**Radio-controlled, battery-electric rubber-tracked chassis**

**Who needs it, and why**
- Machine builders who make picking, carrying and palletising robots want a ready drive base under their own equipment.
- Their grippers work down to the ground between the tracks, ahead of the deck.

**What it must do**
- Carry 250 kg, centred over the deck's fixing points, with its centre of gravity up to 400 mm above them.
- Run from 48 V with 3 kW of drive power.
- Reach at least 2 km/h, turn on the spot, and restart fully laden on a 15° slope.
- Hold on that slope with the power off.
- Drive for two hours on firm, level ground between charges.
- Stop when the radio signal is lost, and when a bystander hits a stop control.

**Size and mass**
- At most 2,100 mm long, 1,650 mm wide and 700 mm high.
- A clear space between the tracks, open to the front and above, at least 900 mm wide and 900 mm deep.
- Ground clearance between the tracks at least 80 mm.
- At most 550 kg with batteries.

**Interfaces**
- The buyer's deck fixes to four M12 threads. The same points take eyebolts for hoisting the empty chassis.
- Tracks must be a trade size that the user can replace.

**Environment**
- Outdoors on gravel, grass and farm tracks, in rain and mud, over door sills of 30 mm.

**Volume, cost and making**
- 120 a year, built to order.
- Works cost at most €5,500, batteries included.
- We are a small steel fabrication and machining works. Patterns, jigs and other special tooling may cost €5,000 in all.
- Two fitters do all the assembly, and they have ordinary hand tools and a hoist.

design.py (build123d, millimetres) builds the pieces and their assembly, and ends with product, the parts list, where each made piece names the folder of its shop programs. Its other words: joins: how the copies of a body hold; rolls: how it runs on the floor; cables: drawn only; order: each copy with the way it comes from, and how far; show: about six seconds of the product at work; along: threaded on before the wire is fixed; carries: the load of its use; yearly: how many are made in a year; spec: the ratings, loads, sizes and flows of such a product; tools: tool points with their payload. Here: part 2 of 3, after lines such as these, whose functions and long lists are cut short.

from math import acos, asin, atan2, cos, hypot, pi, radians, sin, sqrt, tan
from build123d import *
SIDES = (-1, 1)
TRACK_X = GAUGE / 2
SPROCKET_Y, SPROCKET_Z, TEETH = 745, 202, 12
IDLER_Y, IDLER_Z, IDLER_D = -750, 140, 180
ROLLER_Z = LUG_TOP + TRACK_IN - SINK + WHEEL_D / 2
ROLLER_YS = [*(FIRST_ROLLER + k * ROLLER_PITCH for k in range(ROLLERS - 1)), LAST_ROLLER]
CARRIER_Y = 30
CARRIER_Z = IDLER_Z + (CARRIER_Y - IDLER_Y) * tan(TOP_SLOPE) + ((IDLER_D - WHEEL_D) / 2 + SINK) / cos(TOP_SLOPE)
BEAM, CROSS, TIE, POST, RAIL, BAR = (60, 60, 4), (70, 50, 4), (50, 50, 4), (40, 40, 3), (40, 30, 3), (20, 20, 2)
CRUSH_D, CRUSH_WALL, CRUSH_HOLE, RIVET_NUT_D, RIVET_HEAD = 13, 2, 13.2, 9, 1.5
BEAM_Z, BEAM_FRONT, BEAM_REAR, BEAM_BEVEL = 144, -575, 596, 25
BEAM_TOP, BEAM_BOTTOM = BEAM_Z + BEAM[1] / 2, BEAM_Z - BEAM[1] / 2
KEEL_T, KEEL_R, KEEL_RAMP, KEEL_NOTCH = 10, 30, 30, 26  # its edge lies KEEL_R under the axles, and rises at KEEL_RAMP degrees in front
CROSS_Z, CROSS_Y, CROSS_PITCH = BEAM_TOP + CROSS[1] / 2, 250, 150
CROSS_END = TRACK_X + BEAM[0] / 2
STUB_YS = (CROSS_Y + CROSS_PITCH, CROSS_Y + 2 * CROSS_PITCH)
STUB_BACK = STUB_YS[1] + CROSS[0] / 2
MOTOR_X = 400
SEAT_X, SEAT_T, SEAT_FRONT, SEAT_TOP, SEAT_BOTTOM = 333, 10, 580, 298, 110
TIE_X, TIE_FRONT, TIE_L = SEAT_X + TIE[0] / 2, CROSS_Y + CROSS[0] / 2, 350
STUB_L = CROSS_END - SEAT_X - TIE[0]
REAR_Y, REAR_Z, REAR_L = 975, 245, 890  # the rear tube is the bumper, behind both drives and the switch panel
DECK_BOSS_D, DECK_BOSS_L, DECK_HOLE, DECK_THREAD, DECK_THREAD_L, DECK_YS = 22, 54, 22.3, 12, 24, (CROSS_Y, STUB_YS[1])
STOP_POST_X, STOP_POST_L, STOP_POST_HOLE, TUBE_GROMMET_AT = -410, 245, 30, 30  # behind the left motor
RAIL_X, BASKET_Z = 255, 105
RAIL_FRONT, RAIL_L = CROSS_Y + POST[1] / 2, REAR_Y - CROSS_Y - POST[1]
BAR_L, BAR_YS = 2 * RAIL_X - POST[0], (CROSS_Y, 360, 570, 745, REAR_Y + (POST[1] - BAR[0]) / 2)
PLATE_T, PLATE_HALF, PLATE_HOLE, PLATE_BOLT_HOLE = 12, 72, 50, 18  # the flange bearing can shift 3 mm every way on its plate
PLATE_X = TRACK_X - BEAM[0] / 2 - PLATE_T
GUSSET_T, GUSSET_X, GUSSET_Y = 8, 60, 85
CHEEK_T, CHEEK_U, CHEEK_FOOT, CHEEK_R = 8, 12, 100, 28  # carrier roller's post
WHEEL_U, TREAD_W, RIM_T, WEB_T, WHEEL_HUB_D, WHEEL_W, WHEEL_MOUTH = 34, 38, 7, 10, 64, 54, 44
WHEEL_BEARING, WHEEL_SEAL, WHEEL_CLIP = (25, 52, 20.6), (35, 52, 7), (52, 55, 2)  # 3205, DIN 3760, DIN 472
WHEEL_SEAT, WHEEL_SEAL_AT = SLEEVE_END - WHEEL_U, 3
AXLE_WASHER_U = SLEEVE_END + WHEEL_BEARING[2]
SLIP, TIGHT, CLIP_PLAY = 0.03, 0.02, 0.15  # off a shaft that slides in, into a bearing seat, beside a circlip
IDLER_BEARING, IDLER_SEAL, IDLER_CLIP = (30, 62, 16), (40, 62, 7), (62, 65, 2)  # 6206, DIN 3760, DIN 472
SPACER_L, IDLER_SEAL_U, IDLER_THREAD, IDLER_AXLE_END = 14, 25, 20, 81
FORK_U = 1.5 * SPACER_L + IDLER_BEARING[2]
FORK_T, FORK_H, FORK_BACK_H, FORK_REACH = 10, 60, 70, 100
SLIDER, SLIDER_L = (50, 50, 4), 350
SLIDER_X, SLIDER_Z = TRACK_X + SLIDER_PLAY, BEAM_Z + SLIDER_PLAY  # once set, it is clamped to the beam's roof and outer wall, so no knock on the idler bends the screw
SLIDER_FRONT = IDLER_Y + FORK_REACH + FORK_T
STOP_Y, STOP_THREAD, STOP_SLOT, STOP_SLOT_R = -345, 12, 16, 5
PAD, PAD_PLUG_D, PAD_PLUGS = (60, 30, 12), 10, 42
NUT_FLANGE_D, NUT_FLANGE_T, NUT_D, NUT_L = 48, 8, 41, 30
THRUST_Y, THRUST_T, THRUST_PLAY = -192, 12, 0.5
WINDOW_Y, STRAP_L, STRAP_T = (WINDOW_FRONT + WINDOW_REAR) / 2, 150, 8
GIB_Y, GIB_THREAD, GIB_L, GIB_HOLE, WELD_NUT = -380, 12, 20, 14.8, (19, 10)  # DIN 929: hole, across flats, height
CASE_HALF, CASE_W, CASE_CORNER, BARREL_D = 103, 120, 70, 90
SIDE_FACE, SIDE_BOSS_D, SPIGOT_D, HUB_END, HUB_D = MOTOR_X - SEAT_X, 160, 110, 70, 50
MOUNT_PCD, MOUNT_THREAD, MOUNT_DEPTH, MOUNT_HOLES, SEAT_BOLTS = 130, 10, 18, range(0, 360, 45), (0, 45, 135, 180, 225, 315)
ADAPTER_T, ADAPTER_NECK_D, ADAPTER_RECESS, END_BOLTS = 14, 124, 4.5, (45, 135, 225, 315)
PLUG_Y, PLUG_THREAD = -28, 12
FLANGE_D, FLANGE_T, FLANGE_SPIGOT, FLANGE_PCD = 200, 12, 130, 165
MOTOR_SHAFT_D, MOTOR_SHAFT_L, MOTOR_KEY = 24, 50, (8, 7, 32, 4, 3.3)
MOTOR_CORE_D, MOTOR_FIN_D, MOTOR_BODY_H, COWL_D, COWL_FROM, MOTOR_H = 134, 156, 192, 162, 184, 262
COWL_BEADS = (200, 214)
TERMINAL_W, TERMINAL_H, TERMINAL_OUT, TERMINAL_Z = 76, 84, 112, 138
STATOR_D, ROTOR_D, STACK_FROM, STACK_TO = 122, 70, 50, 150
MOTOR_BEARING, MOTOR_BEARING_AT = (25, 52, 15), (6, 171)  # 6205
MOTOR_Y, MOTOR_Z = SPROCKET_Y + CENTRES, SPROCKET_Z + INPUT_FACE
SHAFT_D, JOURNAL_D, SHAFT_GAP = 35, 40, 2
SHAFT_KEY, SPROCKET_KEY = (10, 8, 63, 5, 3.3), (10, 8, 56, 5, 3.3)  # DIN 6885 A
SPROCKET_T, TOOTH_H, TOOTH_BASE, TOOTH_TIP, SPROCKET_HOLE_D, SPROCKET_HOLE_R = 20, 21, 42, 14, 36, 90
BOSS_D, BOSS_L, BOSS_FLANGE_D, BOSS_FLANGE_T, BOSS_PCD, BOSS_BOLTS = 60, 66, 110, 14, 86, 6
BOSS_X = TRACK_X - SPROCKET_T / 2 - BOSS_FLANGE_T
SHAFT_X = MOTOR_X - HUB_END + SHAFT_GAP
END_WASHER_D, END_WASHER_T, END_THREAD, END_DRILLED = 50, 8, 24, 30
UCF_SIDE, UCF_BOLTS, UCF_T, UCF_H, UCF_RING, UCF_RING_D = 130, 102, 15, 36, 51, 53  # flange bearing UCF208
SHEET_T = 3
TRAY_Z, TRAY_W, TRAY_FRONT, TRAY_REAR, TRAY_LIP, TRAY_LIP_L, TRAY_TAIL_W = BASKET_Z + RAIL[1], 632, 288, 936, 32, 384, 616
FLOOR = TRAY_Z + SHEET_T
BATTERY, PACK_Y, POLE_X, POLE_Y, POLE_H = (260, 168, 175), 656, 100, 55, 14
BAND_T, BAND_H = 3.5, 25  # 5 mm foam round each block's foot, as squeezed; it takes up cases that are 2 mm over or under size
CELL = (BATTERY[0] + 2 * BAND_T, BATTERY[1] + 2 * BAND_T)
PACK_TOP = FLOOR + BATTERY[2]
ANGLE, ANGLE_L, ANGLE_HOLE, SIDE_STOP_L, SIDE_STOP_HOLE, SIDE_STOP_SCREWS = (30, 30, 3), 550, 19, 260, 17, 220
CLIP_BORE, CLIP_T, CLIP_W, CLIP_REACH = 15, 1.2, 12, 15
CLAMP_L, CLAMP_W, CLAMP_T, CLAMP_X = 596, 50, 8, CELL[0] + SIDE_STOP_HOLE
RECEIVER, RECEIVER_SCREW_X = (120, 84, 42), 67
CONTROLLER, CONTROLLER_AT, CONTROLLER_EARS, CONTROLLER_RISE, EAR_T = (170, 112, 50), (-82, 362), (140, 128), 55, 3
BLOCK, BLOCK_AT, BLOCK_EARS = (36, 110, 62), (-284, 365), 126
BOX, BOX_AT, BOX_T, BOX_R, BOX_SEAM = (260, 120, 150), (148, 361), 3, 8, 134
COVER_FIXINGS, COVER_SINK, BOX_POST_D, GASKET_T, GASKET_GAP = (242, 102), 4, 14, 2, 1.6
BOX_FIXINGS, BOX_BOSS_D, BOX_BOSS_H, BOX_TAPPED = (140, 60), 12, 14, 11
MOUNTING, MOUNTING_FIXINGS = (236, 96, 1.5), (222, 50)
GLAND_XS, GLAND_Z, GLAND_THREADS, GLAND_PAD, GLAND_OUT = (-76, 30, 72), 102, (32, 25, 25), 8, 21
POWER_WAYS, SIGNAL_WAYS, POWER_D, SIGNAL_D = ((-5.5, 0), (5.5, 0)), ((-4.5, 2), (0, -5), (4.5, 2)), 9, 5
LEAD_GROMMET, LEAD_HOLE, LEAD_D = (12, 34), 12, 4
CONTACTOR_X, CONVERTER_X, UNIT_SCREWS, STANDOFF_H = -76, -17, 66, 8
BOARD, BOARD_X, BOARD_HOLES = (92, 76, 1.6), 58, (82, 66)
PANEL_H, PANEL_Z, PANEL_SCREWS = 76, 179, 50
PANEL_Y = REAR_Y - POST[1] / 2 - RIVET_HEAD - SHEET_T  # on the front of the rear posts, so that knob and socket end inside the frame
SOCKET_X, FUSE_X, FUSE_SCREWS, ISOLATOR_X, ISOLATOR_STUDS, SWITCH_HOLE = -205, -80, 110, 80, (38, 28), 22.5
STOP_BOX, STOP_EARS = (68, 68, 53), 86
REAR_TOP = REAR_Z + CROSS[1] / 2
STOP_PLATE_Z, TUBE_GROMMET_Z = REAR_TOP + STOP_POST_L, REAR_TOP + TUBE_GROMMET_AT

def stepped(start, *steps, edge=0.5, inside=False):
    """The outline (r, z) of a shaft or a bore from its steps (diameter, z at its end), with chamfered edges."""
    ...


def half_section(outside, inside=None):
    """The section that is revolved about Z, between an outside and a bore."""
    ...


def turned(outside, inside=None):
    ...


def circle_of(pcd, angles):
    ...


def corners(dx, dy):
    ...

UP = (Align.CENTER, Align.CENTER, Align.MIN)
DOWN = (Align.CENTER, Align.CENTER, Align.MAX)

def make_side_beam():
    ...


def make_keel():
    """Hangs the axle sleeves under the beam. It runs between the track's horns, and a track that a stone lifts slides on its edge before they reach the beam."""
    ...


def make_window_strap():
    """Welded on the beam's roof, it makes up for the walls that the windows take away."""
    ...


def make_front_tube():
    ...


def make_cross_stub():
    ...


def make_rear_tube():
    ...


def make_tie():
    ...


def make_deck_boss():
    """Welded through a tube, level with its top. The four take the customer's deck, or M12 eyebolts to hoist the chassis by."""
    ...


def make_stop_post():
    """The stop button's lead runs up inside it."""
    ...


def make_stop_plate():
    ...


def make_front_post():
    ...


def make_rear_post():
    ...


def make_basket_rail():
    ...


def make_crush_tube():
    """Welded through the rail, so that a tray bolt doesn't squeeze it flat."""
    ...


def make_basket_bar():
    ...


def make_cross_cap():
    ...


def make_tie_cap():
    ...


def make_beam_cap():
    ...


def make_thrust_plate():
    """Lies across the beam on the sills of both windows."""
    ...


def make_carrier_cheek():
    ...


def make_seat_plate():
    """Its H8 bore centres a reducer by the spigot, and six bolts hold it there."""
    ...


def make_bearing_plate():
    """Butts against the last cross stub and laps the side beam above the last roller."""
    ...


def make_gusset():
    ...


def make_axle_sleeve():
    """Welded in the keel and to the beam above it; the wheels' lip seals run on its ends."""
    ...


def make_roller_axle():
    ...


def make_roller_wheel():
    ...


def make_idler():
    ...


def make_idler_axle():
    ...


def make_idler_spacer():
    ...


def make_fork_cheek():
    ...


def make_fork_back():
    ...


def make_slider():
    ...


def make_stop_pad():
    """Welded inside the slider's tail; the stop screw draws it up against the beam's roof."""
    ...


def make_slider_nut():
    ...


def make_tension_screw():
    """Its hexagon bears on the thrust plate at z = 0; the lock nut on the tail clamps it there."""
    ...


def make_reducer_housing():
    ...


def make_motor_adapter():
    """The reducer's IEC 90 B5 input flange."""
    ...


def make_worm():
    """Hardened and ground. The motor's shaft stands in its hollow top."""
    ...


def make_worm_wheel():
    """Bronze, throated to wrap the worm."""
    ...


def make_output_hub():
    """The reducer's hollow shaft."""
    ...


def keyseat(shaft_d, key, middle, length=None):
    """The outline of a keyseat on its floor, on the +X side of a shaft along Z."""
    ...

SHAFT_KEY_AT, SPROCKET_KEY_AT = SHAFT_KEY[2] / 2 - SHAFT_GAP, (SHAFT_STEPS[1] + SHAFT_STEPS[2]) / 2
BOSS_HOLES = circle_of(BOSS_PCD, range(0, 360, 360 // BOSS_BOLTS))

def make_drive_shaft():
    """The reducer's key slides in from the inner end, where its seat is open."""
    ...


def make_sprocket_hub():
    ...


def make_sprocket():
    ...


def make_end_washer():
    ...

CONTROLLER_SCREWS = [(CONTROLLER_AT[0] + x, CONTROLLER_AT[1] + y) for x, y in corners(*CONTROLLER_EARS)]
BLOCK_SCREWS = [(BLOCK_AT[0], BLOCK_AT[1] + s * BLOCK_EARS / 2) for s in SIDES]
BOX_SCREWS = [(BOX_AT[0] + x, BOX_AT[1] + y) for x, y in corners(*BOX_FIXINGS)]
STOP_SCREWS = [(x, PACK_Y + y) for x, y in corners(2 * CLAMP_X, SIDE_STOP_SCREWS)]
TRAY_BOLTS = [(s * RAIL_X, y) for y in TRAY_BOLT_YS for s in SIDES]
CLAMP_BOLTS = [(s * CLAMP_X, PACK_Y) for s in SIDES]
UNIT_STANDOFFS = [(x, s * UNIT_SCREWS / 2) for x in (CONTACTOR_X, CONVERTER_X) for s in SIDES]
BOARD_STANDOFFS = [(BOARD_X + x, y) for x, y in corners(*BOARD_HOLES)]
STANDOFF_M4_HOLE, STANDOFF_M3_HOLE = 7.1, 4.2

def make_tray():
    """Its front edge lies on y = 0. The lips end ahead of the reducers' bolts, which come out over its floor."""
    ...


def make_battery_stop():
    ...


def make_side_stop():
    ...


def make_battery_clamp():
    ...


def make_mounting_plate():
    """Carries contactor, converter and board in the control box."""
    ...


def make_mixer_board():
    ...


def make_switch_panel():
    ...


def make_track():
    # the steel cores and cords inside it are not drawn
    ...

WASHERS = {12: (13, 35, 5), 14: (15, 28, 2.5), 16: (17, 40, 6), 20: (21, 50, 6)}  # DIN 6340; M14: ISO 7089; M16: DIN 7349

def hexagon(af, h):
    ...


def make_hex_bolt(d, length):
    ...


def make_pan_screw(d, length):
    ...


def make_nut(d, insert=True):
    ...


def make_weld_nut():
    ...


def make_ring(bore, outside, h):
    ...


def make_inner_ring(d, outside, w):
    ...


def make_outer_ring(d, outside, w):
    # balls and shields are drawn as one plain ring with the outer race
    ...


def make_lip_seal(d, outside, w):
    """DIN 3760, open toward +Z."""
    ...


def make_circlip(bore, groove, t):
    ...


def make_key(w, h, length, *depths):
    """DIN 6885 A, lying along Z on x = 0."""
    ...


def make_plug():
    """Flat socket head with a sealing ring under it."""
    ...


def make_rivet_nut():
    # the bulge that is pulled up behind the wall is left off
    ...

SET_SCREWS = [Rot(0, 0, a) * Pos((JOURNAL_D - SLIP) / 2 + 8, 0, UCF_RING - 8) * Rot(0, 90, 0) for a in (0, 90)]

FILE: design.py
def make_flange_bearing():
    with BuildPart() as housing:
        with BuildSketch():
            RectangleRounded(UCF_SIDE, UCF_SIDE, 14)
        extrude(amount=UCF_T)
        revolve(half_section([(52, UCF_T), (48, UCF_H - 3), (45, UCF_H)]), Axis.Z)
        Hole(UCF_RING_D / 2 + 0.3)
        with Locations(*corners(UCF_BOLTS, UCF_BOLTS)):
            Hole(8)
        with Locations((0, 48, 25)):
            Cylinder(3, 20, rotation=(90, 0, 0))  # grease nipple
    return housing.part


def make_flange_bearing_ring():
    with BuildPart() as ring:
        revolve(half_section(stepped(2, (UCF_RING_D, UCF_RING)), stepped(2, (JOURNAL_D, UCF_RING), inside=True)), Axis.Z)
        with Locations(*SET_SCREWS):
            Cylinder(4, 20, mode=Mode.SUBTRACT)
    return ring.part


def make_set_screw():
    with BuildPart() as screw:
        revolve(half_section([(2.75, -8), (4, -6.75), (4, 0)]), Axis.Z)
        with BuildSketch():
            RegularPolygon(2, 6, major_radius=False)
        extrude(amount=-3, mode=Mode.SUBTRACT)
    return screw.part


# ---------------------------------------------------------------- motor: z = 0 is the face of its flange

GLAND_ZS, GLAND_Y, GLAND_END = (TERMINAL_Z + 18, TERMINAL_Z - 14), 16 - TERMINAL_OUT, TERMINAL_W / 2 + 16


def make_motor_case():
    core, seat = MOTOR_CORE_D / 2, MOTOR_BEARING[1] / 2
    front, back = MOTOR_BEARING_AT[0], MOTOR_BEARING_AT[1] + MOTOR_BEARING[2]
    spigot = (FLANGE_SPIGOT - SLIP) / 2
    with BuildPart() as case:
        revolve(half_section([(spigot - 10, -3.5), (spigot - 0.5, -3.5), (spigot, -3), (spigot, 0), (FLANGE_D / 2, 0), (FLANGE_D / 2, FLANGE_T - 2), (FLANGE_D / 2 - 2, FLANGE_T),
                              (core + 3, FLANGE_T), (core, FLANGE_T + 3), (core, MOTOR_BODY_H)],
                             [(spigot - 10, 0), (14, 0), (14, front - 1), (23, front - 1), (23, front), (seat, front), (seat, 22), (STATOR_D / 2, 22), (STATOR_D / 2, 172), (seat, 172), (seat, back),
                              (23, back), (23, back + 1), (14, back + 1), (14, MOTOR_BODY_H)]), Axis.Z)
        # cooling fins, left out over the bolts
        with BuildSketch(Plane.XY.offset(FLANGE_T + 8)):
            with Locations(*[Rot(0, 0, a) * Pos(MOTOR_FIN_D / 2 - 7, 0) for a in range(0, 360, 9) if a % 90 != 45]):
                Rectangle(14, 3.5)
        extrude(amount=COWL_FROM - FLANGE_T - 2)
        with Locations(*[Rot(0, 0, a) * Pos(core - 1, 0, COWL_FROM) for a in END_BOLTS]):
            Box(COWL_D / 2 - 1.2 - core + 0.8, 10, 8, align=(Align.MIN, Align.CENTER, Align.MIN))  # lugs for the cowl
        with Locations(*circle_of(FLANGE_PCD, END_BOLTS)):
            Cylinder(6, FLANGE_T, align=UP, mode=Mode.SUBTRACT)
        with BuildSketch(Plane.XZ.offset(STATOR_D / 2 + 1)):
            with Locations((0, TERMINAL_Z)):
                RectangleRounded(TERMINAL_W - 4, TERMINAL_H - 4, 6)
        extrude(amount=TERMINAL_OUT - STATOR_D / 2 - 7)
        with BuildSketch(Plane.XZ.offset(TERMINAL_OUT - 6)):
            with Locations((0, TERMINAL_Z)):
                RectangleRounded(TERMINAL_W, TERMINAL_H, 8)
        extrude(amount=6)
        with Locations(Plane.XZ.offset(TERMINAL_OUT)):
            with Locations(*[(x, TERMINAL_Z + z) for x, z in corners(TERMINAL_W - 16, TERMINAL_H - 16)]):
                Cylinder(3.5, 2.5, align=UP)  # the lid's screws
        for z, d in zip(GLAND_ZS, (19, 20)):
            with Locations((0, GLAND_Y, z)):
                Cylinder(d / 2 - 0.2, 2 * GLAND_END, rotation=(0, 90, 0))
    return case.part


def make_motor_stator():
    gap = ROTOR_D / 2 + 0.7
    return turned([(54, STACK_FROM - 18), (56, STACK_FROM), (STATOR_D / 2, STACK_FROM), (STATOR_D / 2, STACK_TO), (56, STACK_TO), (54, STACK_TO + 18)],
                  [(gap + 5, STACK_FROM - 18), (gap + 3, STACK_FROM), (gap, STACK_FROM), (gap, STACK_TO), (gap + 3, STACK_TO), (gap + 5, STACK_TO + 18)])


def make_motor_rotor():
    """Shaft, magnet drum, brake disc and fan."""
    journal, fan = MOTOR_BEARING[0], MOTOR_H - 28
    with BuildPart() as rotor:
        revolve(half_section(stepped(-MOTOR_SHAFT_L, (MOTOR_SHAFT_D - SLIP, 0), (journal, MOTOR_BEARING_AT[0] + MOTOR_BEARING[2]), (31, STACK_FROM), (ROTOR_D, STACK_TO), (31, MOTOR_BEARING_AT[1]),
                                     (journal, MOTOR_BODY_H + 0.5), (84, MOTOR_BODY_H + 7.5), (20, fan), (130, fan + 3), (30, fan + 18))), Axis.Z)
        with BuildSketch(Plane.XY.offset(fan + 2)):
            with PolarLocations(42, 9):
                Rectangle(44, 2)
        extrude(amount=14)
        extrude(keyseat(MOTOR_SHAFT_D, MOTOR_KEY, MOTOR_KEY_AT), MOTOR_KEY[1], mode=Mode.SUBTRACT)
    return rotor.part


MOTOR_KEY_AT = -23


def make_motor_brake():
    """Coil body and armature of the spring-applied brake, over the disc."""
    return turned(stepped(MOTOR_BODY_H, (108, MOTOR_BODY_H + 36), edge=1), [(45, MOTOR_BODY_H), (45, MOTOR_BODY_H + 8), (14, MOTOR_BODY_H + 8), (14, MOTOR_BODY_H + 36)])


def make_motor_cowl():
    with BuildPart() as cowl:
        with Locations((0, 0, COWL_FROM)):
            Cylinder(COWL_D / 2, MOTOR_H - COWL_FROM, align=UP)
        fillet(cowl.edges().sort_by(Axis.Z)[-1], 20)
        offset(amount=-1.2, openings=cowl.faces().sort_by(Axis.Z)[0])
        with Locations(*[(0, 0, z) for z in COWL_BEADS]):
            add(turned([(COWL_D / 2, -3), (COWL_D / 2 + 1, -1), (COWL_D / 2 + 1, 1), (COWL_D / 2, 3)], [(COWL_D / 2 - 1, -3), (COWL_D / 2 - 1, 3)]))
        with BuildSketch(Plane.XY.offset(MOTOR_H)):
            with PolarLocations(39, 20):
                SlotOverall(34, 5)
        extrude(amount=-2, mode=Mode.SUBTRACT)
    return cowl.part


def make_motor_plate():
    with BuildPart() as plate:
        with BuildSketch(Plane.XZ.offset(TERMINAL_OUT)):
            with Locations((0, TERMINAL_Z)):
                RectangleRounded(32, 48, 2)
        extrude(amount=0.8)
    return plate.part


# ---------------------------------------------------------------- bought electrics

def make_battery():
    """Minus on -X, plus on +X."""
    l, w, h = BATTERY
    with BuildPart() as battery:
        with BuildSketch():
            RectangleRounded(l, w, 6)
        extrude(amount=h)
        with BuildSketch(Plane.XY.offset(h - 22)):
            Rectangle(l, w)
            RectangleRounded(l - 3, w - 3, 5, mode=Mode.SUBTRACT)
        extrude(amount=-3, mode=Mode.SUBTRACT)  # the lid's seam
        with Locations((0, 0, h)):
            with GridLocations(36, 0, 6, 1):
                Cylinder(10, 2, align=UP)  # valves
            with Locations(*[(s * POLE_X, -POLE_Y) for s in SIDES]):
                Cylinder(11, POLE_H - 4, align=UP)
                Cylinder(5, POLE_H, align=UP)
    return battery.part


def make_battery_band():
    with BuildPart() as band:
        with BuildSketch():
            RectangleRounded(*CELL, 6 + BAND_T)
            RectangleRounded(*BATTERY[:2], 6, mode=Mode.SUBTRACT)
        extrude(amount=BAND_H)
    return band.part


def terminal_cover(l, w, h, *holes):
    """An insulating cap, open toward -Z, with a hole (x, y, diameter) in its top for each lead."""
    with BuildPart() as cover:
        with BuildSketch():
            RectangleRounded(l, w, 3)
        extrude(amount=h)
        Box(l - 4, w - 4, h - 2, align=UP, mode=Mode.SUBTRACT)
        for x, y, d in holes:
            with Locations((x, y, h)):
                Hole(d / 2, 2)
    return cover.part


STUD_YS, STUD_Z, STUD_L, SOCKET_L, SOCKET_YS, SOCKET_Z = (-44, -22, 0, 22, 44), 14, 9, 14, (-20, 20), 37
CONTROLLER_END = Plane((-CONTROLLER[0] / 2, 0, 0), x_dir=(0, -1, 0), z_dir=(-1, 0, 0))


def make_controller():
    """Studs for plus, minus and three phases, and sockets for signal and Hall leads, on its -X end."""
    l, w, h = CONTROLLER
    with BuildPart() as controller:
        with BuildSketch(Plane.YZ) as section:
            Rectangle(w, h, align=(Align.CENTER, Align.MIN))
            chamfer(section.vertices().group_by(Axis.Y)[-1], 6)
            Rectangle(CONTROLLER_EARS[1] + 14, EAR_T, align=(Align.CENTER, Align.MIN))
            with Locations((0, h)):
                with GridLocations(10, 0, 9, 1):
                    Rectangle(3, 4, mode=Mode.SUBTRACT)
        extrude(amount=l / 2, both=True)
        with Locations(*corners(*CONTROLLER_EARS)):
            Hole(2.75)
        with Locations(CONTROLLER_END):
            with Locations(*[(y, STUD_Z) for y in STUD_YS]):
                Cylinder(4, STUD_L, align=UP)
            with Locations(*[(y, SOCKET_Z) for y in SOCKET_YS]):
                Cylinder(7, SOCKET_L, align=UP)
    return controller.part


def make_controller_cover():
    return terminal_cover(CONTROLLER[1] - 2, 24, SOCKET_L, *[(y, 0, 9) for y in STUD_YS])


def make_controller_spacer():
    """Hexagon pillar, tapped M5 at both ends."""
    with BuildPart() as spacer:
        add(hexagon(8, CONTROLLER_RISE - EAR_T))
        with Locations((0, 0, CONTROLLER_RISE - EAR_T), Rot(180, 0, 0)):
            Cylinder(2.5, 12, align=DOWN, mode=Mode.SUBTRACT)
    return spacer.part


BLOCK_STUDS, BLOCK_STUD_H, BLOCK_TAP_X, BLOCK_SKIRT = (-45, -28, -11, 11, 28, 45), 14, 10, 6


def cover_beads():
    """A bead inside each long wall of the block's cover clips into a groove."""
    with BuildPart() as beads:
        with Locations(*[(s * (BLOCK[0] / 2 - 2), 0, BLOCK_SKIRT / 2) for s in SIDES]):
            Cylinder(0.6, 30, rotation=(90, 0, 0))
    return beads.part


def make_distribution_block():
    """Three studs on the plus bar in front, three on the minus bar behind."""
    w, l, h = BLOCK
    with BuildPart() as block:
        Box(w, BLOCK_EARS + 14, EAR_T + 2, align=UP)
        Box(w, l, h - BLOCK_SKIRT, align=UP)
        Box(w - 4, l - 4, h, align=UP)
        Box(w - 4, 3, h + BLOCK_STUD_H + 3, align=UP)
        with Locations((0, 0, h - BLOCK_SKIRT)):
            add(cover_beads(), mode=Mode.SUBTRACT)
        with Locations(*[(0, y, h) for y in BLOCK_STUDS]):
            add(hexagon(12, 7))
            Cylinder(4, BLOCK_STUD_H, align=UP)
        with Locations(*[(0, s * BLOCK_EARS / 2) for s in SIDES]):
            Hole(2.75)
    return block.part


def make_block_cover():
    with BuildPart() as cover:
        add(terminal_cover(*BLOCK[:2], BLOCK_SKIRT + BLOCK_STUD_H + 5, *[(0, y, POWER_D + 1) for y in BLOCK_STUDS], (BLOCK_TAP_X, BLOCK_STUDS[-1], SIGNAL_D + 1)))
        add(cover_beads())
    return cover.part


def box_rim():
    """The enclosure's wall, with a post for a lid screw in each corner."""
    with BuildSketch() as rim:
        RectangleRounded(*BOX[:2], BOX_R)
        RectangleRounded(BOX[0] - 2 * BOX_T, BOX[1] - 2 * BOX_T, BOX_R - BOX_T, mode=Mode.SUBTRACT)
        with Locations(*corners(*COVER_FIXINGS)):
            Circle(BOX_POST_D / 2)
    return rim.sketch


def make_control_box():
    """No hole goes through its floor: the screws from the tray and from the mounting plate end in blind bosses."""
    with BuildPart() as box:
        extrude(box_rim(), BOX_SEAM)
        with BuildSketch():
            RectangleRounded(*BOX[:2], BOX_R)
        extrude(amount=BOX_T)
        with Locations(*corners(*BOX_FIXINGS), *corners(*MOUNTING_FIXINGS)):
            Cylinder(BOX_BOSS_D / 2, BOX_BOSS_H, align=UP)
        with Locations(*corners(*BOX_FIXINGS)):
            Cylinder(2.5, BOX_TAPPED, align=UP, mode=Mode.SUBTRACT)
        with Locations(*[(*p, BOX_BOSS_H) for p in corners(*MOUNTING_FIXINGS)], *[(*p, BOX_SEAM) for p in corners(*COVER_FIXINGS)]):
            Hole(2, BOX_TAPPED)
        for x, d in zip(GLAND_XS, GLAND_THREADS):
            with Locations(Plane((x, BOX[1] / 2, GLAND_Z), z_dir=(0, 1, 0))):
                Cylinder(d / 2 + 5, GLAND_PAD, align=DOWN)
                Hole(d / 2, GLAND_PAD)
        with Locations(Plane((LEAD_GROMMET[0], -BOX[1] / 2, LEAD_GROMMET[1]), z_dir=(0, -1, 0))):
            Hole(LEAD_HOLE / 2, BOX_T)
    return box.part


def make_box_gasket():
    """As sold; the lid squeezes it by a fifth."""
    with BuildPart() as gasket:
        extrude(box_rim(), GASKET_T / 2, both=True)
        with Locations(*corners(*COVER_FIXINGS)):
            Hole(2.25)
    return gasket.part


def make_box_cover():
    """z = 0 is its top."""
    with BuildPart() as cover:
        extrude(box_rim(), BOX_SEAM + GASKET_GAP - BOX[2])
        with BuildSketch():
            RectangleRounded(*BOX[:2], BOX_R)
        extrude(amount=-BOX_T)
        fillet(cover.edges().group_by(Axis.Z)[-1], 2)
        with Locations(*corners(*COVER_FIXINGS)):
            CounterBoreHole(2.25, 4.5, COVER_SINK)
    return cover.part


def make_gland(d, ways, lead_d):
    """Its rubber insert has one hole for each lead; z = 0 is the wall's outer face."""
    with BuildPart() as gland:
        add(hexagon(d + 4, 5))
        revolve(half_section([(d / 2, -GLAND_PAD), (d / 2, GLAND_OUT - 3), (d / 2 - 3, GLAND_OUT)]), Axis.Z)
        with Locations((0, 0, 7)):
            add(hexagon(d + 4, 10))
        with Locations(*[(x, -z) for x, z in ways]):
            Hole(lead_d / 2)
    return gland.part


def footed_unit(w, l, h):
    """A case on a foot that two M4 screws hold."""
    with BuildPart() as unit:
        Box(w - 10, UNIT_SCREWS + 12, 2, align=UP)
        with BuildSketch():
            RectangleRounded(w, l, 5)
        extrude(amount=h)
        with Locations(*[(0, s * UNIT_SCREWS / 2) for s in SIDES]):
            Hole(2.25)
    return unit.part


CONTACTOR, CONVERTER, CONTACTOR_STUD = (56, 54, 62), (50, 54, 26), (14, 14)


def make_contactor():
    with BuildPart() as contactor:
        add(footed_unit(*CONTACTOR))
        with Locations(*[(s * CONTACTOR_STUD[0], -12, CONTACTOR[2]) for s in SIDES]):
            add(hexagon(13, 7))
            Cylinder(4, CONTACTOR_STUD[1], align=UP)
    return contactor.part


def make_converter():
    with BuildPart() as converter:
        add(footed_unit(*CONVERTER))
        with Locations((0, 0, CONVERTER[2])):
            with GridLocations(8, 0, 4, 1):
                Box(4, 26, 5, align=DOWN, mode=Mode.SUBTRACT)
    return converter.part


def make_receiver():
    l, w, h = RECEIVER
    with BuildPart() as receiver:
        Box(l, w, h, align=UP)
        fillet(receiver.edges().filter_by(Axis.Z) + receiver.edges().group_by(Axis.Z)[-1], 12)
        with BuildSketch():
            RectangleRounded(2 * RECEIVER_SCREW_X + 14, 30, 5)
        extrude(amount=EAR_T + 2)
        with Locations(*[(s * RECEIVER_SCREW_X, 0) for s in SIDES]):
            Hole(2.75)
        with Locations((30, -w / 2, 16)):
            Cylinder(6, 20, rotation=(90, 0, 0))  # gland
        with Locations((-30, w / 2 + 30, 22)):
            Cylinder(4.5, 70, rotation=(90, 0, 0))  # aerial
    return receiver.part


def make_fuse_holder():
    with BuildPart() as holder:
        Box(FUSE_SCREWS + 14, 30, EAR_T + 2, align=UP)
        Box(FUSE_SCREWS - 16, 36, 34, align=UP)
        fillet(holder.edges().group_by(Axis.Z)[-1], 4)
        with Locations(*[(s * FUSE_SCREWS / 2, 0) for s in SIDES]):
            Hole(2.75)
    return holder.part


ISOLATOR_R, ISOLATOR_H = 25, 40
ISOLATOR_BEAD = [(ISOLATOR_R, ISOLATOR_H - 6), (ISOLATOR_R - 0.5, ISOLATOR_H - 5), (ISOLATOR_R, ISOLATOR_H - 4)]


def make_isolator():
    """Its M22 neck goes through the panel; z = 0 is the panel's inner face."""
    with BuildPart() as isolator:
        revolve(half_section([(ISOLATOR_R, -ISOLATOR_H), *[(r, -z) for r, z in reversed(ISOLATOR_BEAD)], (ISOLATOR_R, 0), (11, 0), (11, SHEET_T + 10)]), Axis.Z)
        with Locations((0, 0, -ISOLATOR_STUDS[1])):
            Cylinder(5, 2 * ISOLATOR_STUDS[0], rotation=(0, 90, 0))  # studs
    return isolator.part


def make_isolator_cover():
    """Clips on the switch's back and shuts in both studs; the leads leave through its ends."""
    with BuildPart() as cover:
        add(terminal_cover(2 * ISOLATOR_STUDS[0] + 10, 2 * ISOLATOR_R + 8, ISOLATOR_H + 2))
        revolve(half_section([(ISOLATOR_R + 1.2, ISOLATOR_BEAD[0][1]), (ISOLATOR_R + 1.2, ISOLATOR_H)], [*ISOLATOR_BEAD, (ISOLATOR_R, ISOLATOR_H)]), Axis.Z)
        with Locations((0, 0, ISOLATOR_STUDS[1])):
            Cylinder(POWER_D / 2 + 0.5, 3 * ISOLATOR_STUDS[0], rotation=(0, 90, 0), mode=Mode.SUBTRACT)
    return cover.part


def make_isolator_knob():
    # the knob turns on the ring nut that holds the switch; both are drawn as one
    with BuildPart() as knob:
        revolve(half_section([(17, 0), (17, 10), (9, 15), (9, 24)], [(11, 0), (11, 12), (0, 12), (0, 24)]), Axis.Z)
        with Locations((0, 0, 16)):
            Box(52, 9, 14, align=UP)
    return knob.part


def make_stop_box():
    l, w, h = STOP_BOX
    with BuildPart() as box:
        with BuildSketch():
            RectangleRounded(l, w, 8)
        extrude(amount=h)
        fillet(box.edges().group_by(Axis.Z)[-1], 3)
        with BuildSketch():
            RectangleRounded(STOP_EARS + 14, 24, 5)
        extrude(amount=EAR_T + 2)
        with Locations((0, 0, SHEET_T)):
            Box(l - 8, w - 8, h - 2 * SHEET_T, align=UP, mode=Mode.SUBTRACT)
        with Locations((0, 0, h)):
            Hole(11, SHEET_T)
        Hole(SIGNAL_D / 2)
        with Locations(*[(s * STOP_EARS / 2, 0) for s in SIDES]):
            Hole(2.75)
    return box.part


def make_stop_button():
    """Mushroom head with its M22 neck; z = 0 is the top of its box."""
    return turned([(11, -SHEET_T - 12), (11, 0), (15, 0), (15, 10), (10, 10), (10, 18), (20, 18), (20, 25), (13, 30)])


def make_stop_contacts():
    return turned([(16, 0), (16, 40)], [(11, 0), (11, 14), (0, 14), (0, 40)])


def make_charge_socket():
    """With its cap on; z = 0 is the panel's outer face."""
    return turned([(9, -28), (9, -18), (11, -18), (11, 0), (15, 0), (15, 3), (13, 3), (13, 12), (11, 14)])


def make_socket_nut():
    with BuildPart() as nut:
        add(hexagon(27, 6))
        Hole(11)
    return nut.part


def make_terminal_boot():
    """Stretched 3% over a battery's pole; the lead leaves by either notch."""
    with BuildPart() as boot:
        revolve(half_section([(13, 0), (13, POLE_H), (11, POLE_H + 2)], [(10.7, 0), (10.7, POLE_H), (0, POLE_H), (0, POLE_H + 2)]), Axis.Z)
        Box(10, 30, 11, align=UP, mode=Mode.SUBTRACT)
    return boot.part


def make_cable_clip():
    """P-clip; its screw stands on the origin."""
    with BuildPart() as clip:
        with BuildSketch(Plane.XZ):
            with Locations((-CLIP_W / 2, 0)):
                Rectangle(CLIP_REACH + CLIP_W / 2, CLIP_T, align=(Align.MIN, Align.MIN))
            with Locations((CLIP_REACH, CLIP_T + CLIP_BORE / 2)):
                Circle(CLIP_BORE / 2 + CLIP_T)
                Circle(CLIP_BORE / 2, mode=Mode.SUBTRACT)
        extrude(amount=CLIP_W / 2, both=True)
        Hole(2.75)
    return clip.part


def make_grommet(hole, bore, wall):
    r = hole / 2
    return turned([(r + 1, -3), (r + 2.5, 0), (r, 0), (r, wall), (r + 1.5, wall), (r - 0.5, wall + 3)], [(bore / 2, -3), (bore / 2, wall + 3)])


# ---------------------------------------------------------------- places; every list runs from the left side to the right

def across(x, y, z, way=1):
    """A piece's Z to the right or to the left, its X to the rear."""
    return Plane((x, y, z), x_dir=(0, 1, 0), z_dir=(way, 0, 0)).location


def lengthwise(x, y, z, way=1):
    """A piece's Z to the rear or to the front, its X to the right."""
    return Plane((x, y, z), x_dir=(1, 0, 0), z_dir=(0, way, 0)).location


def up(z):
    return Pos(0, 0, z)


def patterned(places, points, z=0):
    return [place * Pos(x, y, z) for place in places for x, y in points]


REARWARD, OVER = Rot(0, 0, 90), Rot(180, 0, 0)
AXLES = [(s * TRACK_X, y, z) for s in SIDES for y, z in [*[(y, ROLLER_Z) for y in ROLLER_YS], (CARRIER_Y, CARRIER_Z)]]
WHEELS = [across(x + t * WHEEL_U, y, z, t) for x, y, z in AXLES for t in SIDES]
IDLERS = [across(s * TRACK_X, IDLER_Y, IDLER_Z) for s in SIDES]
IDLER_ENDS = [across(s * TRACK_X, IDLER_Y, IDLER_Z, t) for s in SIDES for t in SIDES]
OUTPUTS = [across(s * MOTOR_X, SPROCKET_Y, SPROCKET_Z) for s in SIDES]
REDUCERS = [Pos(s * MOTOR_X, SPROCKET_Y, SPROCKET_Z) for s in SIDES]
WORMS = [Pos(s * MOTOR_X, MOTOR_Y, SPROCKET_Z) for s in SIDES]
MOTORS = [Pos(s * MOTOR_X, MOTOR_Y, MOTOR_Z) for s in SIDES]
OUTWARD = [across(0, SPROCKET_Y, SPROCKET_Z, s) for s in SIDES]
IN_MESH = Rot(0, 0, -90)
IN_BOX = Pos(*BOX_AT, FLOOR)
ON_MOUNTING = IN_BOX * up(BOX_BOSS_H)
ON_STOP_PLATE = Pos(STOP_POST_X, REAR_Y, STOP_PLATE_Z + SHEET_T)
ON_PANEL = lengthwise(0, PANEL_Y, PANEL_Z)
BATTERIES = [Pos(x, PACK_Y + y, FLOOR) * Rot(0, 0, 180 * (y > 0)) for x, y in corners(*CELL)]
UNIT_FLOOR = FLOOR + BOX_BOSS_H + STANDOFF_H

if __name__ == "__main__":
    side_beam, front_tube, cross_stub, rear_tube, tie = make_side_beam(), make_front_tube(), make_cross_stub(), make_rear_tube(), make_tie()
    front_post, rear_post, basket_rail, basket_bar = make_front_post(), make_rear_post(), make_basket_rail(), make_basket_bar()
    cross_cap, tie_cap, beam_cap, thrust_plate = make_cross_cap(), make_tie_cap(), make_beam_cap(), make_thrust_plate()
    keel, window_strap, weld_nut, deck_boss = make_keel(), make_window_strap(), make_weld_nut(), make_deck_boss()
    carrier_cheek, seat_plate, bearing_plate, gusset = make_carrier_cheek(), make_seat_plate(), make_bearing_plate(), make_gusset()
    axle_sleeve, roller_axle, roller_wheel = make_axle_sleeve(), make_roller_axle(), make_roller_wheel()
    wheel_inner, wheel_outer, wheel_clip, wheel_seal = make_inner_ring(*WHEEL_BEARING), make_outer_ring(*WHEEL_BEARING), make_circlip(*WHEEL_CLIP), make_lip_seal(*WHEEL_SEAL)
    idler, idler_axle, idler_spacer = make_idler(), make_idler_axle(), make_idler_spacer()
    idler_inner, idler_outer, idler_clip, idler_seal = make_inner_ring(*IDLER_BEARING), make_outer_ring(*IDLER_BEARING), make_circlip(*IDLER_CLIP), make_lip_seal(*IDLER_SEAL)
    fork_cheek, fork_back, slider, slider_nut, stop_pad, tension_screw = make_fork_cheek(), make_fork_back(), make_slider(), make_slider_nut(), make_stop_pad(), make_tension_screw()
    housing, motor_adapter, worm, worm_wheel, output_hub, plug = make_reducer_housing(), make_motor_adapter(), make_worm(), make_worm_wheel(), make_output_hub(), make_plug()
    motor_key, shaft_key, sprocket_key = make_key(*MOTOR_KEY), make_key(*SHAFT_KEY), make_key(*SPROCKET_KEY)
    drive_shaft, sprocket_hub, sprocket, end_washer = make_drive_shaft(), make_sprocket_hub(), make_sprocket(), make_end_washer()
    flange_bearing, flange_bearing_ring, set_screw, track = make_flange_bearing(), make_flange_bearing_ring(), make_set_screw(), make_track()
    motor_case, motor_stator, motor_rotor, motor_brake, motor_cowl, motor_plate = make_motor_case(), make_motor_stator(), make_motor_rotor(), make_motor_brake(), make_motor_cowl(), make_motor_plate()
    motor_inner, motor_outer = make_inner_ring(*MOTOR_BEARING), make_outer_ring(*MOTOR_BEARING)
    battery, battery_stop, side_stop, controller, controller_spacer = make_battery(), make_battery_stop(), make_side_stop(), make_controller(), make_controller_spacer()
    battery_band, controller_cover, signal_gland = make_battery_band(), make_controller_cover(), make_gland(GLAND_THREADS[1], SIGNAL_WAYS, SIGNAL_D)
    standoff_m4, standoff_m3 = make_ring(4, STANDOFF_M4_HOLE, STANDOFF_H), make_ring(3, STANDOFF_M3_HOLE, STANDOFF_H)
    crush_tube, rivet_nut, boot, cable_clip = make_crush_tube(), make_rivet_nut(), make_terminal_boot(), make_cable_clip()
    m6x20, m8x50, m8x200, m10x25, m10x30 = make_hex_bolt(6, 20), make_hex_bolt(8, 50), make_hex_bolt(8, 200), make_hex_bolt(10, 25), make_hex_bolt(10, 30)
    gib_screw, m12x25, m12x30, m14x50 = make_hex_bolt(GIB_THREAD, GIB_L), make_hex_bolt(12, 25), make_hex_bolt(12, 30), make_hex_bolt(14, 50)
    pan_m3x6, pan_m4x8, pan_m4x20, pan_m5x12, pan_m5x16 = make_pan_screw(3, 6), make_pan_screw(4, 8), make_pan_screw(4, 20), make_pan_screw(5, 12), make_pan_screw(5, 16)
    nut_m5, nut_m8, nut_m14, nut_m16, nut_m20, plain_m12 = make_nut(5), make_nut(8), make_nut(14), make_nut(16), make_nut(20), make_nut(12, insert=False)
    washer_m12, washer_m14, washer_m16, washer_m20 = (make_ring(*WASHERS[d]) for d in (12, 14, 16, 20))
    bevel = radians(BEAM_BEVEL)

    assembly = Compound(children=[
        Pos(-CROSS_END, CROSS_Y, CROSS_Z) * front_tube,  # Front tube-1
        *[Pos(s * TRACK_X, 0, BEAM_Z) * REARWARD * side_beam for s in SIDES],  # Side beam
        *[Pos(s * (CROSS_END - STUB_L / 2) - STUB_L / 2, y, CROSS_Z) * cross_stub for s in SIDES for y in STUB_YS],  # Cross stub
        *[Pos(s * TIE_X, TIE_FRONT, CROSS_Z) * REARWARD * tie for s in SIDES],  # Tie
        Pos(-REAR_L / 2, REAR_Y, REAR_Z) * rear_tube,  # Rear tube-1
        *[lengthwise(s * RAIL_X, CROSS_Y, BASKET_Z) * IN_MESH * front_post for s in SIDES],  # Front post
        *[lengthwise(s * RAIL_X, REAR_Y, BASKET_Z, -1) * REARWARD * rear_post for s in SIDES],  # Rear post
        *[Pos(s * RAIL_X, RAIL_FRONT, BASKET_Z + RAIL[1] / 2) * REARWARD * basket_rail for s in SIDES],  # Basket rail
        *[Pos(x, y, BASKET_Z) * crush_tube for x, y in TRAY_BOLTS],  # Crush tube
        *[Pos(-BAR_L / 2, y, TRAY_Z - BAR[1] / 2) * basket_bar for y in BAR_YS],  # Basket bar
        *[across(s * CROSS_END, y, CROSS_Z, s) * cross_cap for s in SIDES for y in (CROSS_Y, *STUB_YS)],  # Cross cap
        *[across(s * REAR_L / 2, REAR_Y, REAR_Z, s) * cross_cap for s in SIDES],  # Cross cap
        *[lengthwise(s * TIE_X, TIE_FRONT + TIE_L, CROSS_Z) * tie_cap for s in SIDES],  # Tie cap
        *[Plane((s * TRACK_X, BEAM_REAR, BEAM_Z), x_dir=(1, 0, 0), z_dir=(0, cos(bevel), sin(bevel))).location * beam_cap for s in SIDES],  # Beam cap
        *[across(s * TRACK_X - KEEL_T / 2, 0, ROLLER_Z) * keel for s in SIDES],  # Keel
        *[Pos(s * TRACK_X, WINDOW_Y, BEAM_TOP) * window_strap for s in SIDES],  # Window strap
        *[lengthwise(s * SLIDER_X, THRUST_Y, SLIDER_Z) * thrust_plate for s in SIDES],  # Thrust plate
        *[across(s * (TRACK_X - BEAM[0] / 2), GIB_Y, SLIDER_Z, -s) * weld_nut for s in SIDES],  # Weld nut

        *[Pos(s * TIE_X, y, CROSS_Z + CROSS[1] / 2) * deck_boss for s in SIDES for y in DECK_YS],  # Deck boss
        lengthwise(STOP_POST_X, REAR_Y, REAR_TOP) * IN_MESH * make_stop_post(),  # Stop post-1
        Pos(STOP_POST_X, REAR_Y, STOP_PLATE_Z) * make_stop_plate(),  # Stop plate-1
        *[across(s * TRACK_X + t * (CHEEK_U + CHEEK_T / 2) - CHEEK_T / 2, CARRIER_Y, CARRIER_Z) * carrier_cheek for s in SIDES for t in SIDES],  # Carrier cheek
        *[across(s * (SEAT_X - SEAT_T / 2) - SEAT_T / 2, SPROCKET_Y, SPROCKET_Z) * seat_plate for s in SIDES],  # Seat plate
        *[across(s * (PLATE_X + PLATE_T / 2) - PLATE_T / 2, SPROCKET_Y, SPROCKET_Z) * bearing_plate for s in SIDES],  # Bearing plate
        *[Pos(s * PLATE_X, STUB_BACK, SPROCKET_Z + s * GUSSET_T / 2) * Rot(0, 90 + 90 * s, 0) * gusset for s in SIDES],  # Gusset
        *[across(*axle) * axle_sleeve for axle in AXLES],  # Axle sleeve

        *[across(*axle) * roller_axle for axle in AXLES],  # Roller axle
        *[at * roller_wheel for at in WHEELS],  # Roller wheel
        *[at * up(WHEEL_SEAT) * wheel_inner for at in WHEELS],  # Wheel bearing inner
        *[at * up(WHEEL_SEAT) * wheel_outer for at in WHEELS],  # Wheel bearing outer
        *[at * up(WHEEL_SEAT - WHEEL_CLIP[2]) * wheel_clip for at in WHEELS],  # Wheel circlip
        *[at * up(WHEEL_SEAL_AT) * wheel_seal for at in WHEELS],  # Wheel seal
        *[at * up(AXLE_WASHER_U - WHEEL_U) * washer_m16 for at in WHEELS],  # Axle washer
        *[at * up(AXLE_WASHER_U - WHEEL_U + WASHERS[16][2]) * nut_m16 for at in WHEELS],  # Axle nut

        *[at * idler for at in IDLERS],  # Idler
        *[at * idler_axle for at in IDLERS],  # Idler axle
        *[at * up(z) * idler_spacer for at in IDLERS for z in (-FORK_U, -SPACER_L / 2, FORK_U - SPACER_L)],  # Idler spacer
        *[at * up(SPACER_L / 2) * idler_inner for at in IDLER_ENDS],  # Idler bearing inner
        *[at * up(SPACER_L / 2) * idler_outer for at in IDLER_ENDS],  # Idler bearing outer
        *[at * up(SPACER_L / 2 - IDLER_CLIP[2]) * idler_clip for at in IDLER_ENDS],  # Idler circlip
        *[at * up(IDLER_SEAL_U + IDLER_SEAL[2]) * OVER * idler_seal for at in IDLER_ENDS],  # Idler seal
        *[at * up(FORK_U) * fork_cheek for at in IDLER_ENDS],  # Fork cheek
        *[at * up(FORK_U + FORK_T) * washer_m20 for at in IDLER_ENDS],  # Idler washer
        *[at * up(FORK_U + FORK_T + WASHERS[20][2]) * nut_m20 for at in IDLER_ENDS],  # Idler nut
        *[lengthwise(s * TRACK_X, IDLER_Y + FORK_REACH, SLIDER_Z) * fork_back for s in SIDES],  # Fork back
        *[Pos(s * SLIDER_X, SLIDER_FRONT, SLIDER_Z) * REARWARD * slider for s in SIDES],  # Slider
        *[lengthwise(s * SLIDER_X, SLIDER_FRONT + SLIDER_L + NUT_FLANGE_T, SLIDER_Z, -1) * slider_nut for s in SIDES],  # Slider nut
        *[lengthwise(s * SLIDER_X, THRUST_Y, SLIDER_Z, -1) * tension_screw for s in SIDES],  # Tension screw
        *[lengthwise(s * SLIDER_X, THRUST_Y + THRUST_T, SLIDER_Z) * plain_m12 for s in SIDES],  # Lock nut
        *[Pos(s * SLIDER_X, STOP_Y, BEAM_TOP) * washer_m12 for s in SIDES],  # Stop washer
        *[Pos(s * SLIDER_X, STOP_Y, BEAM_TOP + WASHERS[STOP_THREAD][2]) * m12x25 for s in SIDES],  # Stop screw
        *[Pos(s * SLIDER_X, STOP_Y, SLIDER_Z + SLIDER[1] / 2 - SLIDER[2] - PAD[2]) * REARWARD * stop_pad for s in SIDES],  # Stop pad
        *[across(s * (SLIDER_X - SLIDER[0] / 2 - GIB_L), GIB_Y, SLIDER_Z, -s) * gib_screw for s in SIDES],  # Gib screw

        *[at * housing for at in REDUCERS],  # Reducer housing
        *[at * motor_adapter for at in WORMS],  # Motor adapter
        *[at * IN_MESH * worm for at in WORMS],  # Worm
        *[at * worm_wheel for at in OUTPUTS],  # Worm wheel
        *[at * output_hub for at in OUTPUTS],  # Output hub
        *[at * Pos(0, PLUG_Y, CASE_HALF) * plug for at in REDUCERS],  # Breather
        *[at * Pos(0, PLUG_Y, -CASE_HALF) * OVER * plug for at in REDUCERS],  # Drain plug
        *[at * OVER * m10x25 for at in patterned(OUTWARD, circle_of(MOUNT_PCD, SEAT_BOLTS), SEAT_X - SEAT_T)],  # Seat bolt

        *[at * motor_case for at in MOTORS],  # Motor case
        *[at * motor_stator for at in MOTORS],  # Motor stator
        *[at * IN_MESH * motor_rotor for at in MOTORS],  # Motor rotor
        *[at * up(z) * motor_inner for at in MOTORS for z in MOTOR_BEARING_AT],  # Motor bearing inner
        *[at * up(z) * motor_outer for at in MOTORS for z in MOTOR_BEARING_AT],  # Motor bearing outer
        *[at * motor_brake for at in MOTORS],  # Motor brake
        *[at * motor_cowl for at in MOTORS],  # Motor cowl
        *[at * motor_plate for at in MOTORS],  # Motor plate
        *[at * IN_MESH * Pos(MOTOR_SHAFT_D / 2 - MOTOR_KEY[3], 0, MOTOR_KEY_AT) * motor_key for at in MOTORS],  # Motor key
        *[at * m10x25 for at in patterned(MOTORS, circle_of(FLANGE_PCD, END_BOLTS), FLANGE_T)],  # Motor bolt

        *[at * up(SHAFT_X) * drive_shaft for at in OUTWARD],  # Drive shaft
        *[at * Pos(SHAFT_D / 2 - SHAFT_KEY[3], 0, SHAFT_X + SHAFT_KEY_AT) * shaft_key for at in OUTWARD],  # Shaft key
        *[at * Pos(SHAFT_D / 2 - SPROCKET_KEY[3], 0, SHAFT_X + SPROCKET_KEY_AT) * sprocket_key for at in OUTWARD],  # Sprocket key
        *[at * up(PLATE_X) * OVER * flange_bearing for at in OUTWARD],  # Flange bearing
        *[at * up(PLATE_X) * OVER * flange_bearing_ring for at in OUTWARD],  # Flange bearing ring
        *[at * up(PLATE_X) * OVER * screw * set_screw for at in OUTWARD for screw in SET_SCREWS],  # Set screw
        *[at * washer_m14 for at in patterned(OUTWARD, corners(UCF_BOLTS, UCF_BOLTS), PLATE_X + PLATE_T)],  # Bearing washer
        *[at * m14x50 for at in patterned(OUTWARD, corners(UCF_BOLTS, UCF_BOLTS), PLATE_X + PLATE_T + WASHERS[14][2])],  # Bearing bolt
        *[at * OVER * nut_m14 for at in patterned(OUTWARD, corners(UCF_BOLTS, UCF_BOLTS), PLATE_X - UCF_T)],  # Bearing nut
        *[at * up(BOSS_X) * sprocket_hub for at in OUTWARD],  # Sprocket hub
        *[at * up(BOSS_X + BOSS_FLANGE_T) * sprocket for at in OUTWARD],  # Sprocket
        *[at * m10x30 for at in patterned(OUTWARD, BOSS_HOLES, TRACK_X + SPROCKET_T / 2)],  # Sprocket bolt
        *[at * end * end_washer for at in OUTWARD for end in (up(MOTOR_X - HUB_END) * OVER, up(BOSS_X + BOSS_L))],  # End washer
        *[at * end * up(END_WASHER_T) * m12x30 for at in OUTWARD for end in (up(MOTOR_X - HUB_END) * OVER, up(BOSS_X + BOSS_L))],  # End bolt
        *[Pos(s * TRACK_X, 0, 0) * track for s in SIDES],  # Track

        Pos(0, TRAY_FRONT, TRAY_Z) * make_tray(),  # Tray-1
        *[Pos(0, PACK_Y + s * CELL[1], FLOOR) * Rot(0, 0, 90 - 90 * s) * battery_stop for s in SIDES],  # Battery stop
        *[Pos(s * CELL[0], PACK_Y, FLOOR) * Rot(0, 0, -90 * s) * side_stop for s in SIDES],  # Side stop
        *[Pos(x, y, FLOOR + ANGLE[2]) * cable_clip for x, y in STOP_SCREWS if x > 0],  # Cable clip
        *[Pos(x, y, FLOOR + ANGLE[2] + CLIP_T * (x > 0)) * pan_m5x16 for x, y in STOP_SCREWS],  # Side stop screw
        *[Pos(x, y, TRAY_Z) * OVER * nut_m5 for x, y in STOP_SCREWS],  # Side stop nut
        *[Pos(x, y, FLOOR + ANGLE[2]) * m8x50 for x, y in TRAY_BOLTS],  # Tray bolt
        *[Pos(x, y, BASKET_Z) * OVER * nut_m8 for x, y in TRAY_BOLTS],  # Tray nut
        *[at * battery for at in BATTERIES],  # Battery
        *[at * up(ANGLE[2]) * battery_band for at in BATTERIES],  # Battery band
        *[at * Pos(POLE_X, -POLE_Y, BATTERY[2]) * boot for at in BATTERIES],  # Plus boot
        *[at * Pos(-POLE_X, -POLE_Y, BATTERY[2]) * boot for at in BATTERIES],  # Minus boot
        Pos(0, PACK_Y, PACK_TOP) * make_battery_clamp(),  # Battery clamp-1
        *[Pos(x, y, PACK_TOP + CLAMP_T) * m8x200 for x, y in CLAMP_BOLTS],  # Clamp bolt
        *[Pos(x, y, TRAY_Z) * OVER * nut_m8 for x, y in CLAMP_BOLTS],  # Clamp nut
        Pos(0, PACK_Y, PACK_TOP + CLAMP_T) * make_receiver(),  # Receiver-1
        *[Pos(s * RECEIVER_SCREW_X, PACK_Y, PACK_TOP + CLAMP_T + EAR_T + 2) * pan_m5x12 for s in SIDES],  # Receiver screw
        *[Pos(*CONTROLLER_AT, FLOOR + z) * controller for z in (0, CONTROLLER_RISE)],  # Controller
        *[Pos(*CONTROLLER_AT, FLOOR + z + STUD_Z) * CONTROLLER_END.location * controller_cover for z in (0, CONTROLLER_RISE)],  # Controller cover
        *[Pos(x, y, FLOOR + EAR_T) * controller_spacer for x, y in CONTROLLER_SCREWS],  # Controller pillar
        *[Pos(x, y, TRAY_Z) * OVER * pan_m5x16 for x, y in CONTROLLER_SCREWS],  # Pillar screw
        *[Pos(x, y, FLOOR + CONTROLLER_RISE + EAR_T) * pan_m5x12 for x, y in CONTROLLER_SCREWS],  # Controller screw
        Pos(*BLOCK_AT, FLOOR) * make_distribution_block(),  # Distribution block-1
        Pos(*BLOCK_AT, FLOOR + BLOCK[2] - BLOCK_SKIRT) * make_block_cover(),  # Block cover-1
        *[Pos(x, y, FLOOR + EAR_T + 2) * pan_m5x16 for x, y in BLOCK_SCREWS],  # Block screw
        *[Pos(x, y, TRAY_Z) * OVER * nut_m5 for x, y in BLOCK_SCREWS],  # Block nut
        IN_BOX * make_control_box(),  # Control box-1
        *[Pos(x, y, TRAY_Z) * OVER * pan_m5x12 for x, y in BOX_SCREWS],  # Box screw
        IN_BOX * lengthwise(GLAND_XS[0], BOX[1] / 2, GLAND_Z) * make_gland(GLAND_THREADS[0], POWER_WAYS, POWER_D),  # Power gland-1
        *[IN_BOX * lengthwise(x, BOX[1] / 2, GLAND_Z) * signal_gland for x in GLAND_XS[1:]],  # Signal gland
        IN_BOX * lengthwise(LEAD_GROMMET[0], -BOX[1] / 2, LEAD_GROMMET[1]) * make_grommet(LEAD_HOLE, LEAD_D, BOX_T),  # Small grommet-1
        ON_MOUNTING * make_mounting_plate(),  # Mounting plate-1
        *[at * pan_m4x8 for at in patterned([ON_MOUNTING], corners(*MOUNTING_FIXINGS), MOUNTING[2])],  # Mounting screw
        *[at * standoff_m4 for at in patterned([ON_MOUNTING], UNIT_STANDOFFS)],  # Unit standoff
        *[at * standoff_m3 for at in patterned([ON_MOUNTING], BOARD_STANDOFFS)],  # Board standoff
        ON_MOUNTING * Pos(CONTACTOR_X, 0, STANDOFF_H) * make_contactor(),  # Contactor-1
        ON_MOUNTING * Pos(CONVERTER_X, 0, STANDOFF_H) * make_converter(),  # Converter-1
        *[at * pan_m4x8 for at in patterned([ON_MOUNTING], UNIT_STANDOFFS, STANDOFF_H + 2)],  # Unit screw
        ON_MOUNTING * Pos(BOARD_X, 0, STANDOFF_H) * make_mixer_board(),  # Mixer board-1
        *[at * pan_m3x6 for at in patterned([ON_MOUNTING], BOARD_STANDOFFS, STANDOFF_H + BOARD[2])],  # Board screw
        IN_BOX * up(BOX_SEAM + GASKET_GAP / 2) * make_box_gasket(),  # Box gasket-1
        IN_BOX * up(BOX[2]) * make_box_cover(),  # Box cover-1
        *[at * pan_m4x20 for at in patterned([IN_BOX], corners(*COVER_FIXINGS), BOX[2] - COVER_SINK)],  # Lid screw
        ON_PANEL * make_switch_panel(),  # Switch panel-1
        *[at * OVER * rivet_nut for at in patterned([ON_PANEL], corners(2 * RAIL_X, PANEL_SCREWS), SHEET_T + RIVET_HEAD)],  # Rivet nut
        *[at * OVER * m6x20 for at in patterned([ON_PANEL], corners(2 * RAIL_X, PANEL_SCREWS))],  # Panel bolt
        ON_PANEL * Pos(FUSE_X, 0) * OVER * make_fuse_holder(),  # Fuse holder-1
        *[ON_PANEL * Pos(FUSE_X + s * FUSE_SCREWS / 2, 0, -EAR_T - 2) * OVER * pan_m5x16 for s in SIDES],  # Fuse screw
        *[ON_PANEL * Pos(FUSE_X + s * FUSE_SCREWS / 2, 0, SHEET_T) * nut_m5 for s in SIDES],  # Fuse nut
        ON_PANEL * Pos(SOCKET_X, 0, SHEET_T) * make_charge_socket(),  # Charge socket-1
        ON_PANEL * Pos(SOCKET_X, 0) * OVER * make_socket_nut(),  # Socket nut-1
        ON_PANEL * Pos(ISOLATOR_X, 0) * make_isolator(),  # Isolator-1
        ON_PANEL * Pos(ISOLATOR_X, 0) * OVER * make_isolator_cover(),  # Isolator cover-1
        ON_PANEL * Pos(ISOLATOR_X, 0, SHEET_T) * make_isolator_knob(),  # Isolator knob-1
        across(STOP_POST_X + POST[0] / 2, REAR_Y, TUBE_GROMMET_Z, -1) * make_grommet(LEAD_HOLE, SIGNAL_D, POST[2]),  # Tube grommet-1
        ON_STOP_PLATE * make_stop_box(),  # Stop box-1
        ON_STOP_PLATE * up(STOP_BOX[2]) * make_stop_button(),  # Stop button-1
        ON_STOP_PLATE * up(STOP_BOX[2] - SHEET_T) * OVER * make_stop_contacts(),  # Stop contacts-1
        *[ON_STOP_PLATE * Pos(s * STOP_EARS / 2, 0, EAR_T + 2) * pan_m5x16 for s in SIDES],  # Stop box screw
        *[ON_STOP_PLATE * Pos(s * STOP_EARS / 2, 0, -SHEET_T) * OVER * nut_m5 for s in SIDES],  # Stop box nut
    ])


# ---------------------------------------------------------------- wiring

def lead(d, finish, *way):
    """A cable along straight runs whose corners are rounded as widely as they allow."""
    points = [Vector(p) for p in way]
    runs = [b - a for a, b in zip(points, points[1:])]
    needs = [0, *[tan(radians(a.get_angle(b)) / 2) for a, b in zip(runs, runs[1:])], 0]
    station = lambda p, run: ["frame", [round(v, 1) for v in p], [round(v, 3) for v in run.normalized()]]
    through = [station(points[0], runs[0])]
    for k in range(1, len(runs)):
        radius = min(0.98 * min(runs[j].length / (needs[j] + needs[j + 1]) for j in (k - 1, k)), (4 if needs[k] > 0.7 else 14) * d)
        through += [station(points[k] - runs[k - 1].normalized() * radius * needs[k], runs[k - 1]), station(points[k] + runs[k].normalized() * radius * needs[k], runs[k])]
    return {"d": d, "finish": finish, "through": [*through, station(points[-1], runs[-1])]}
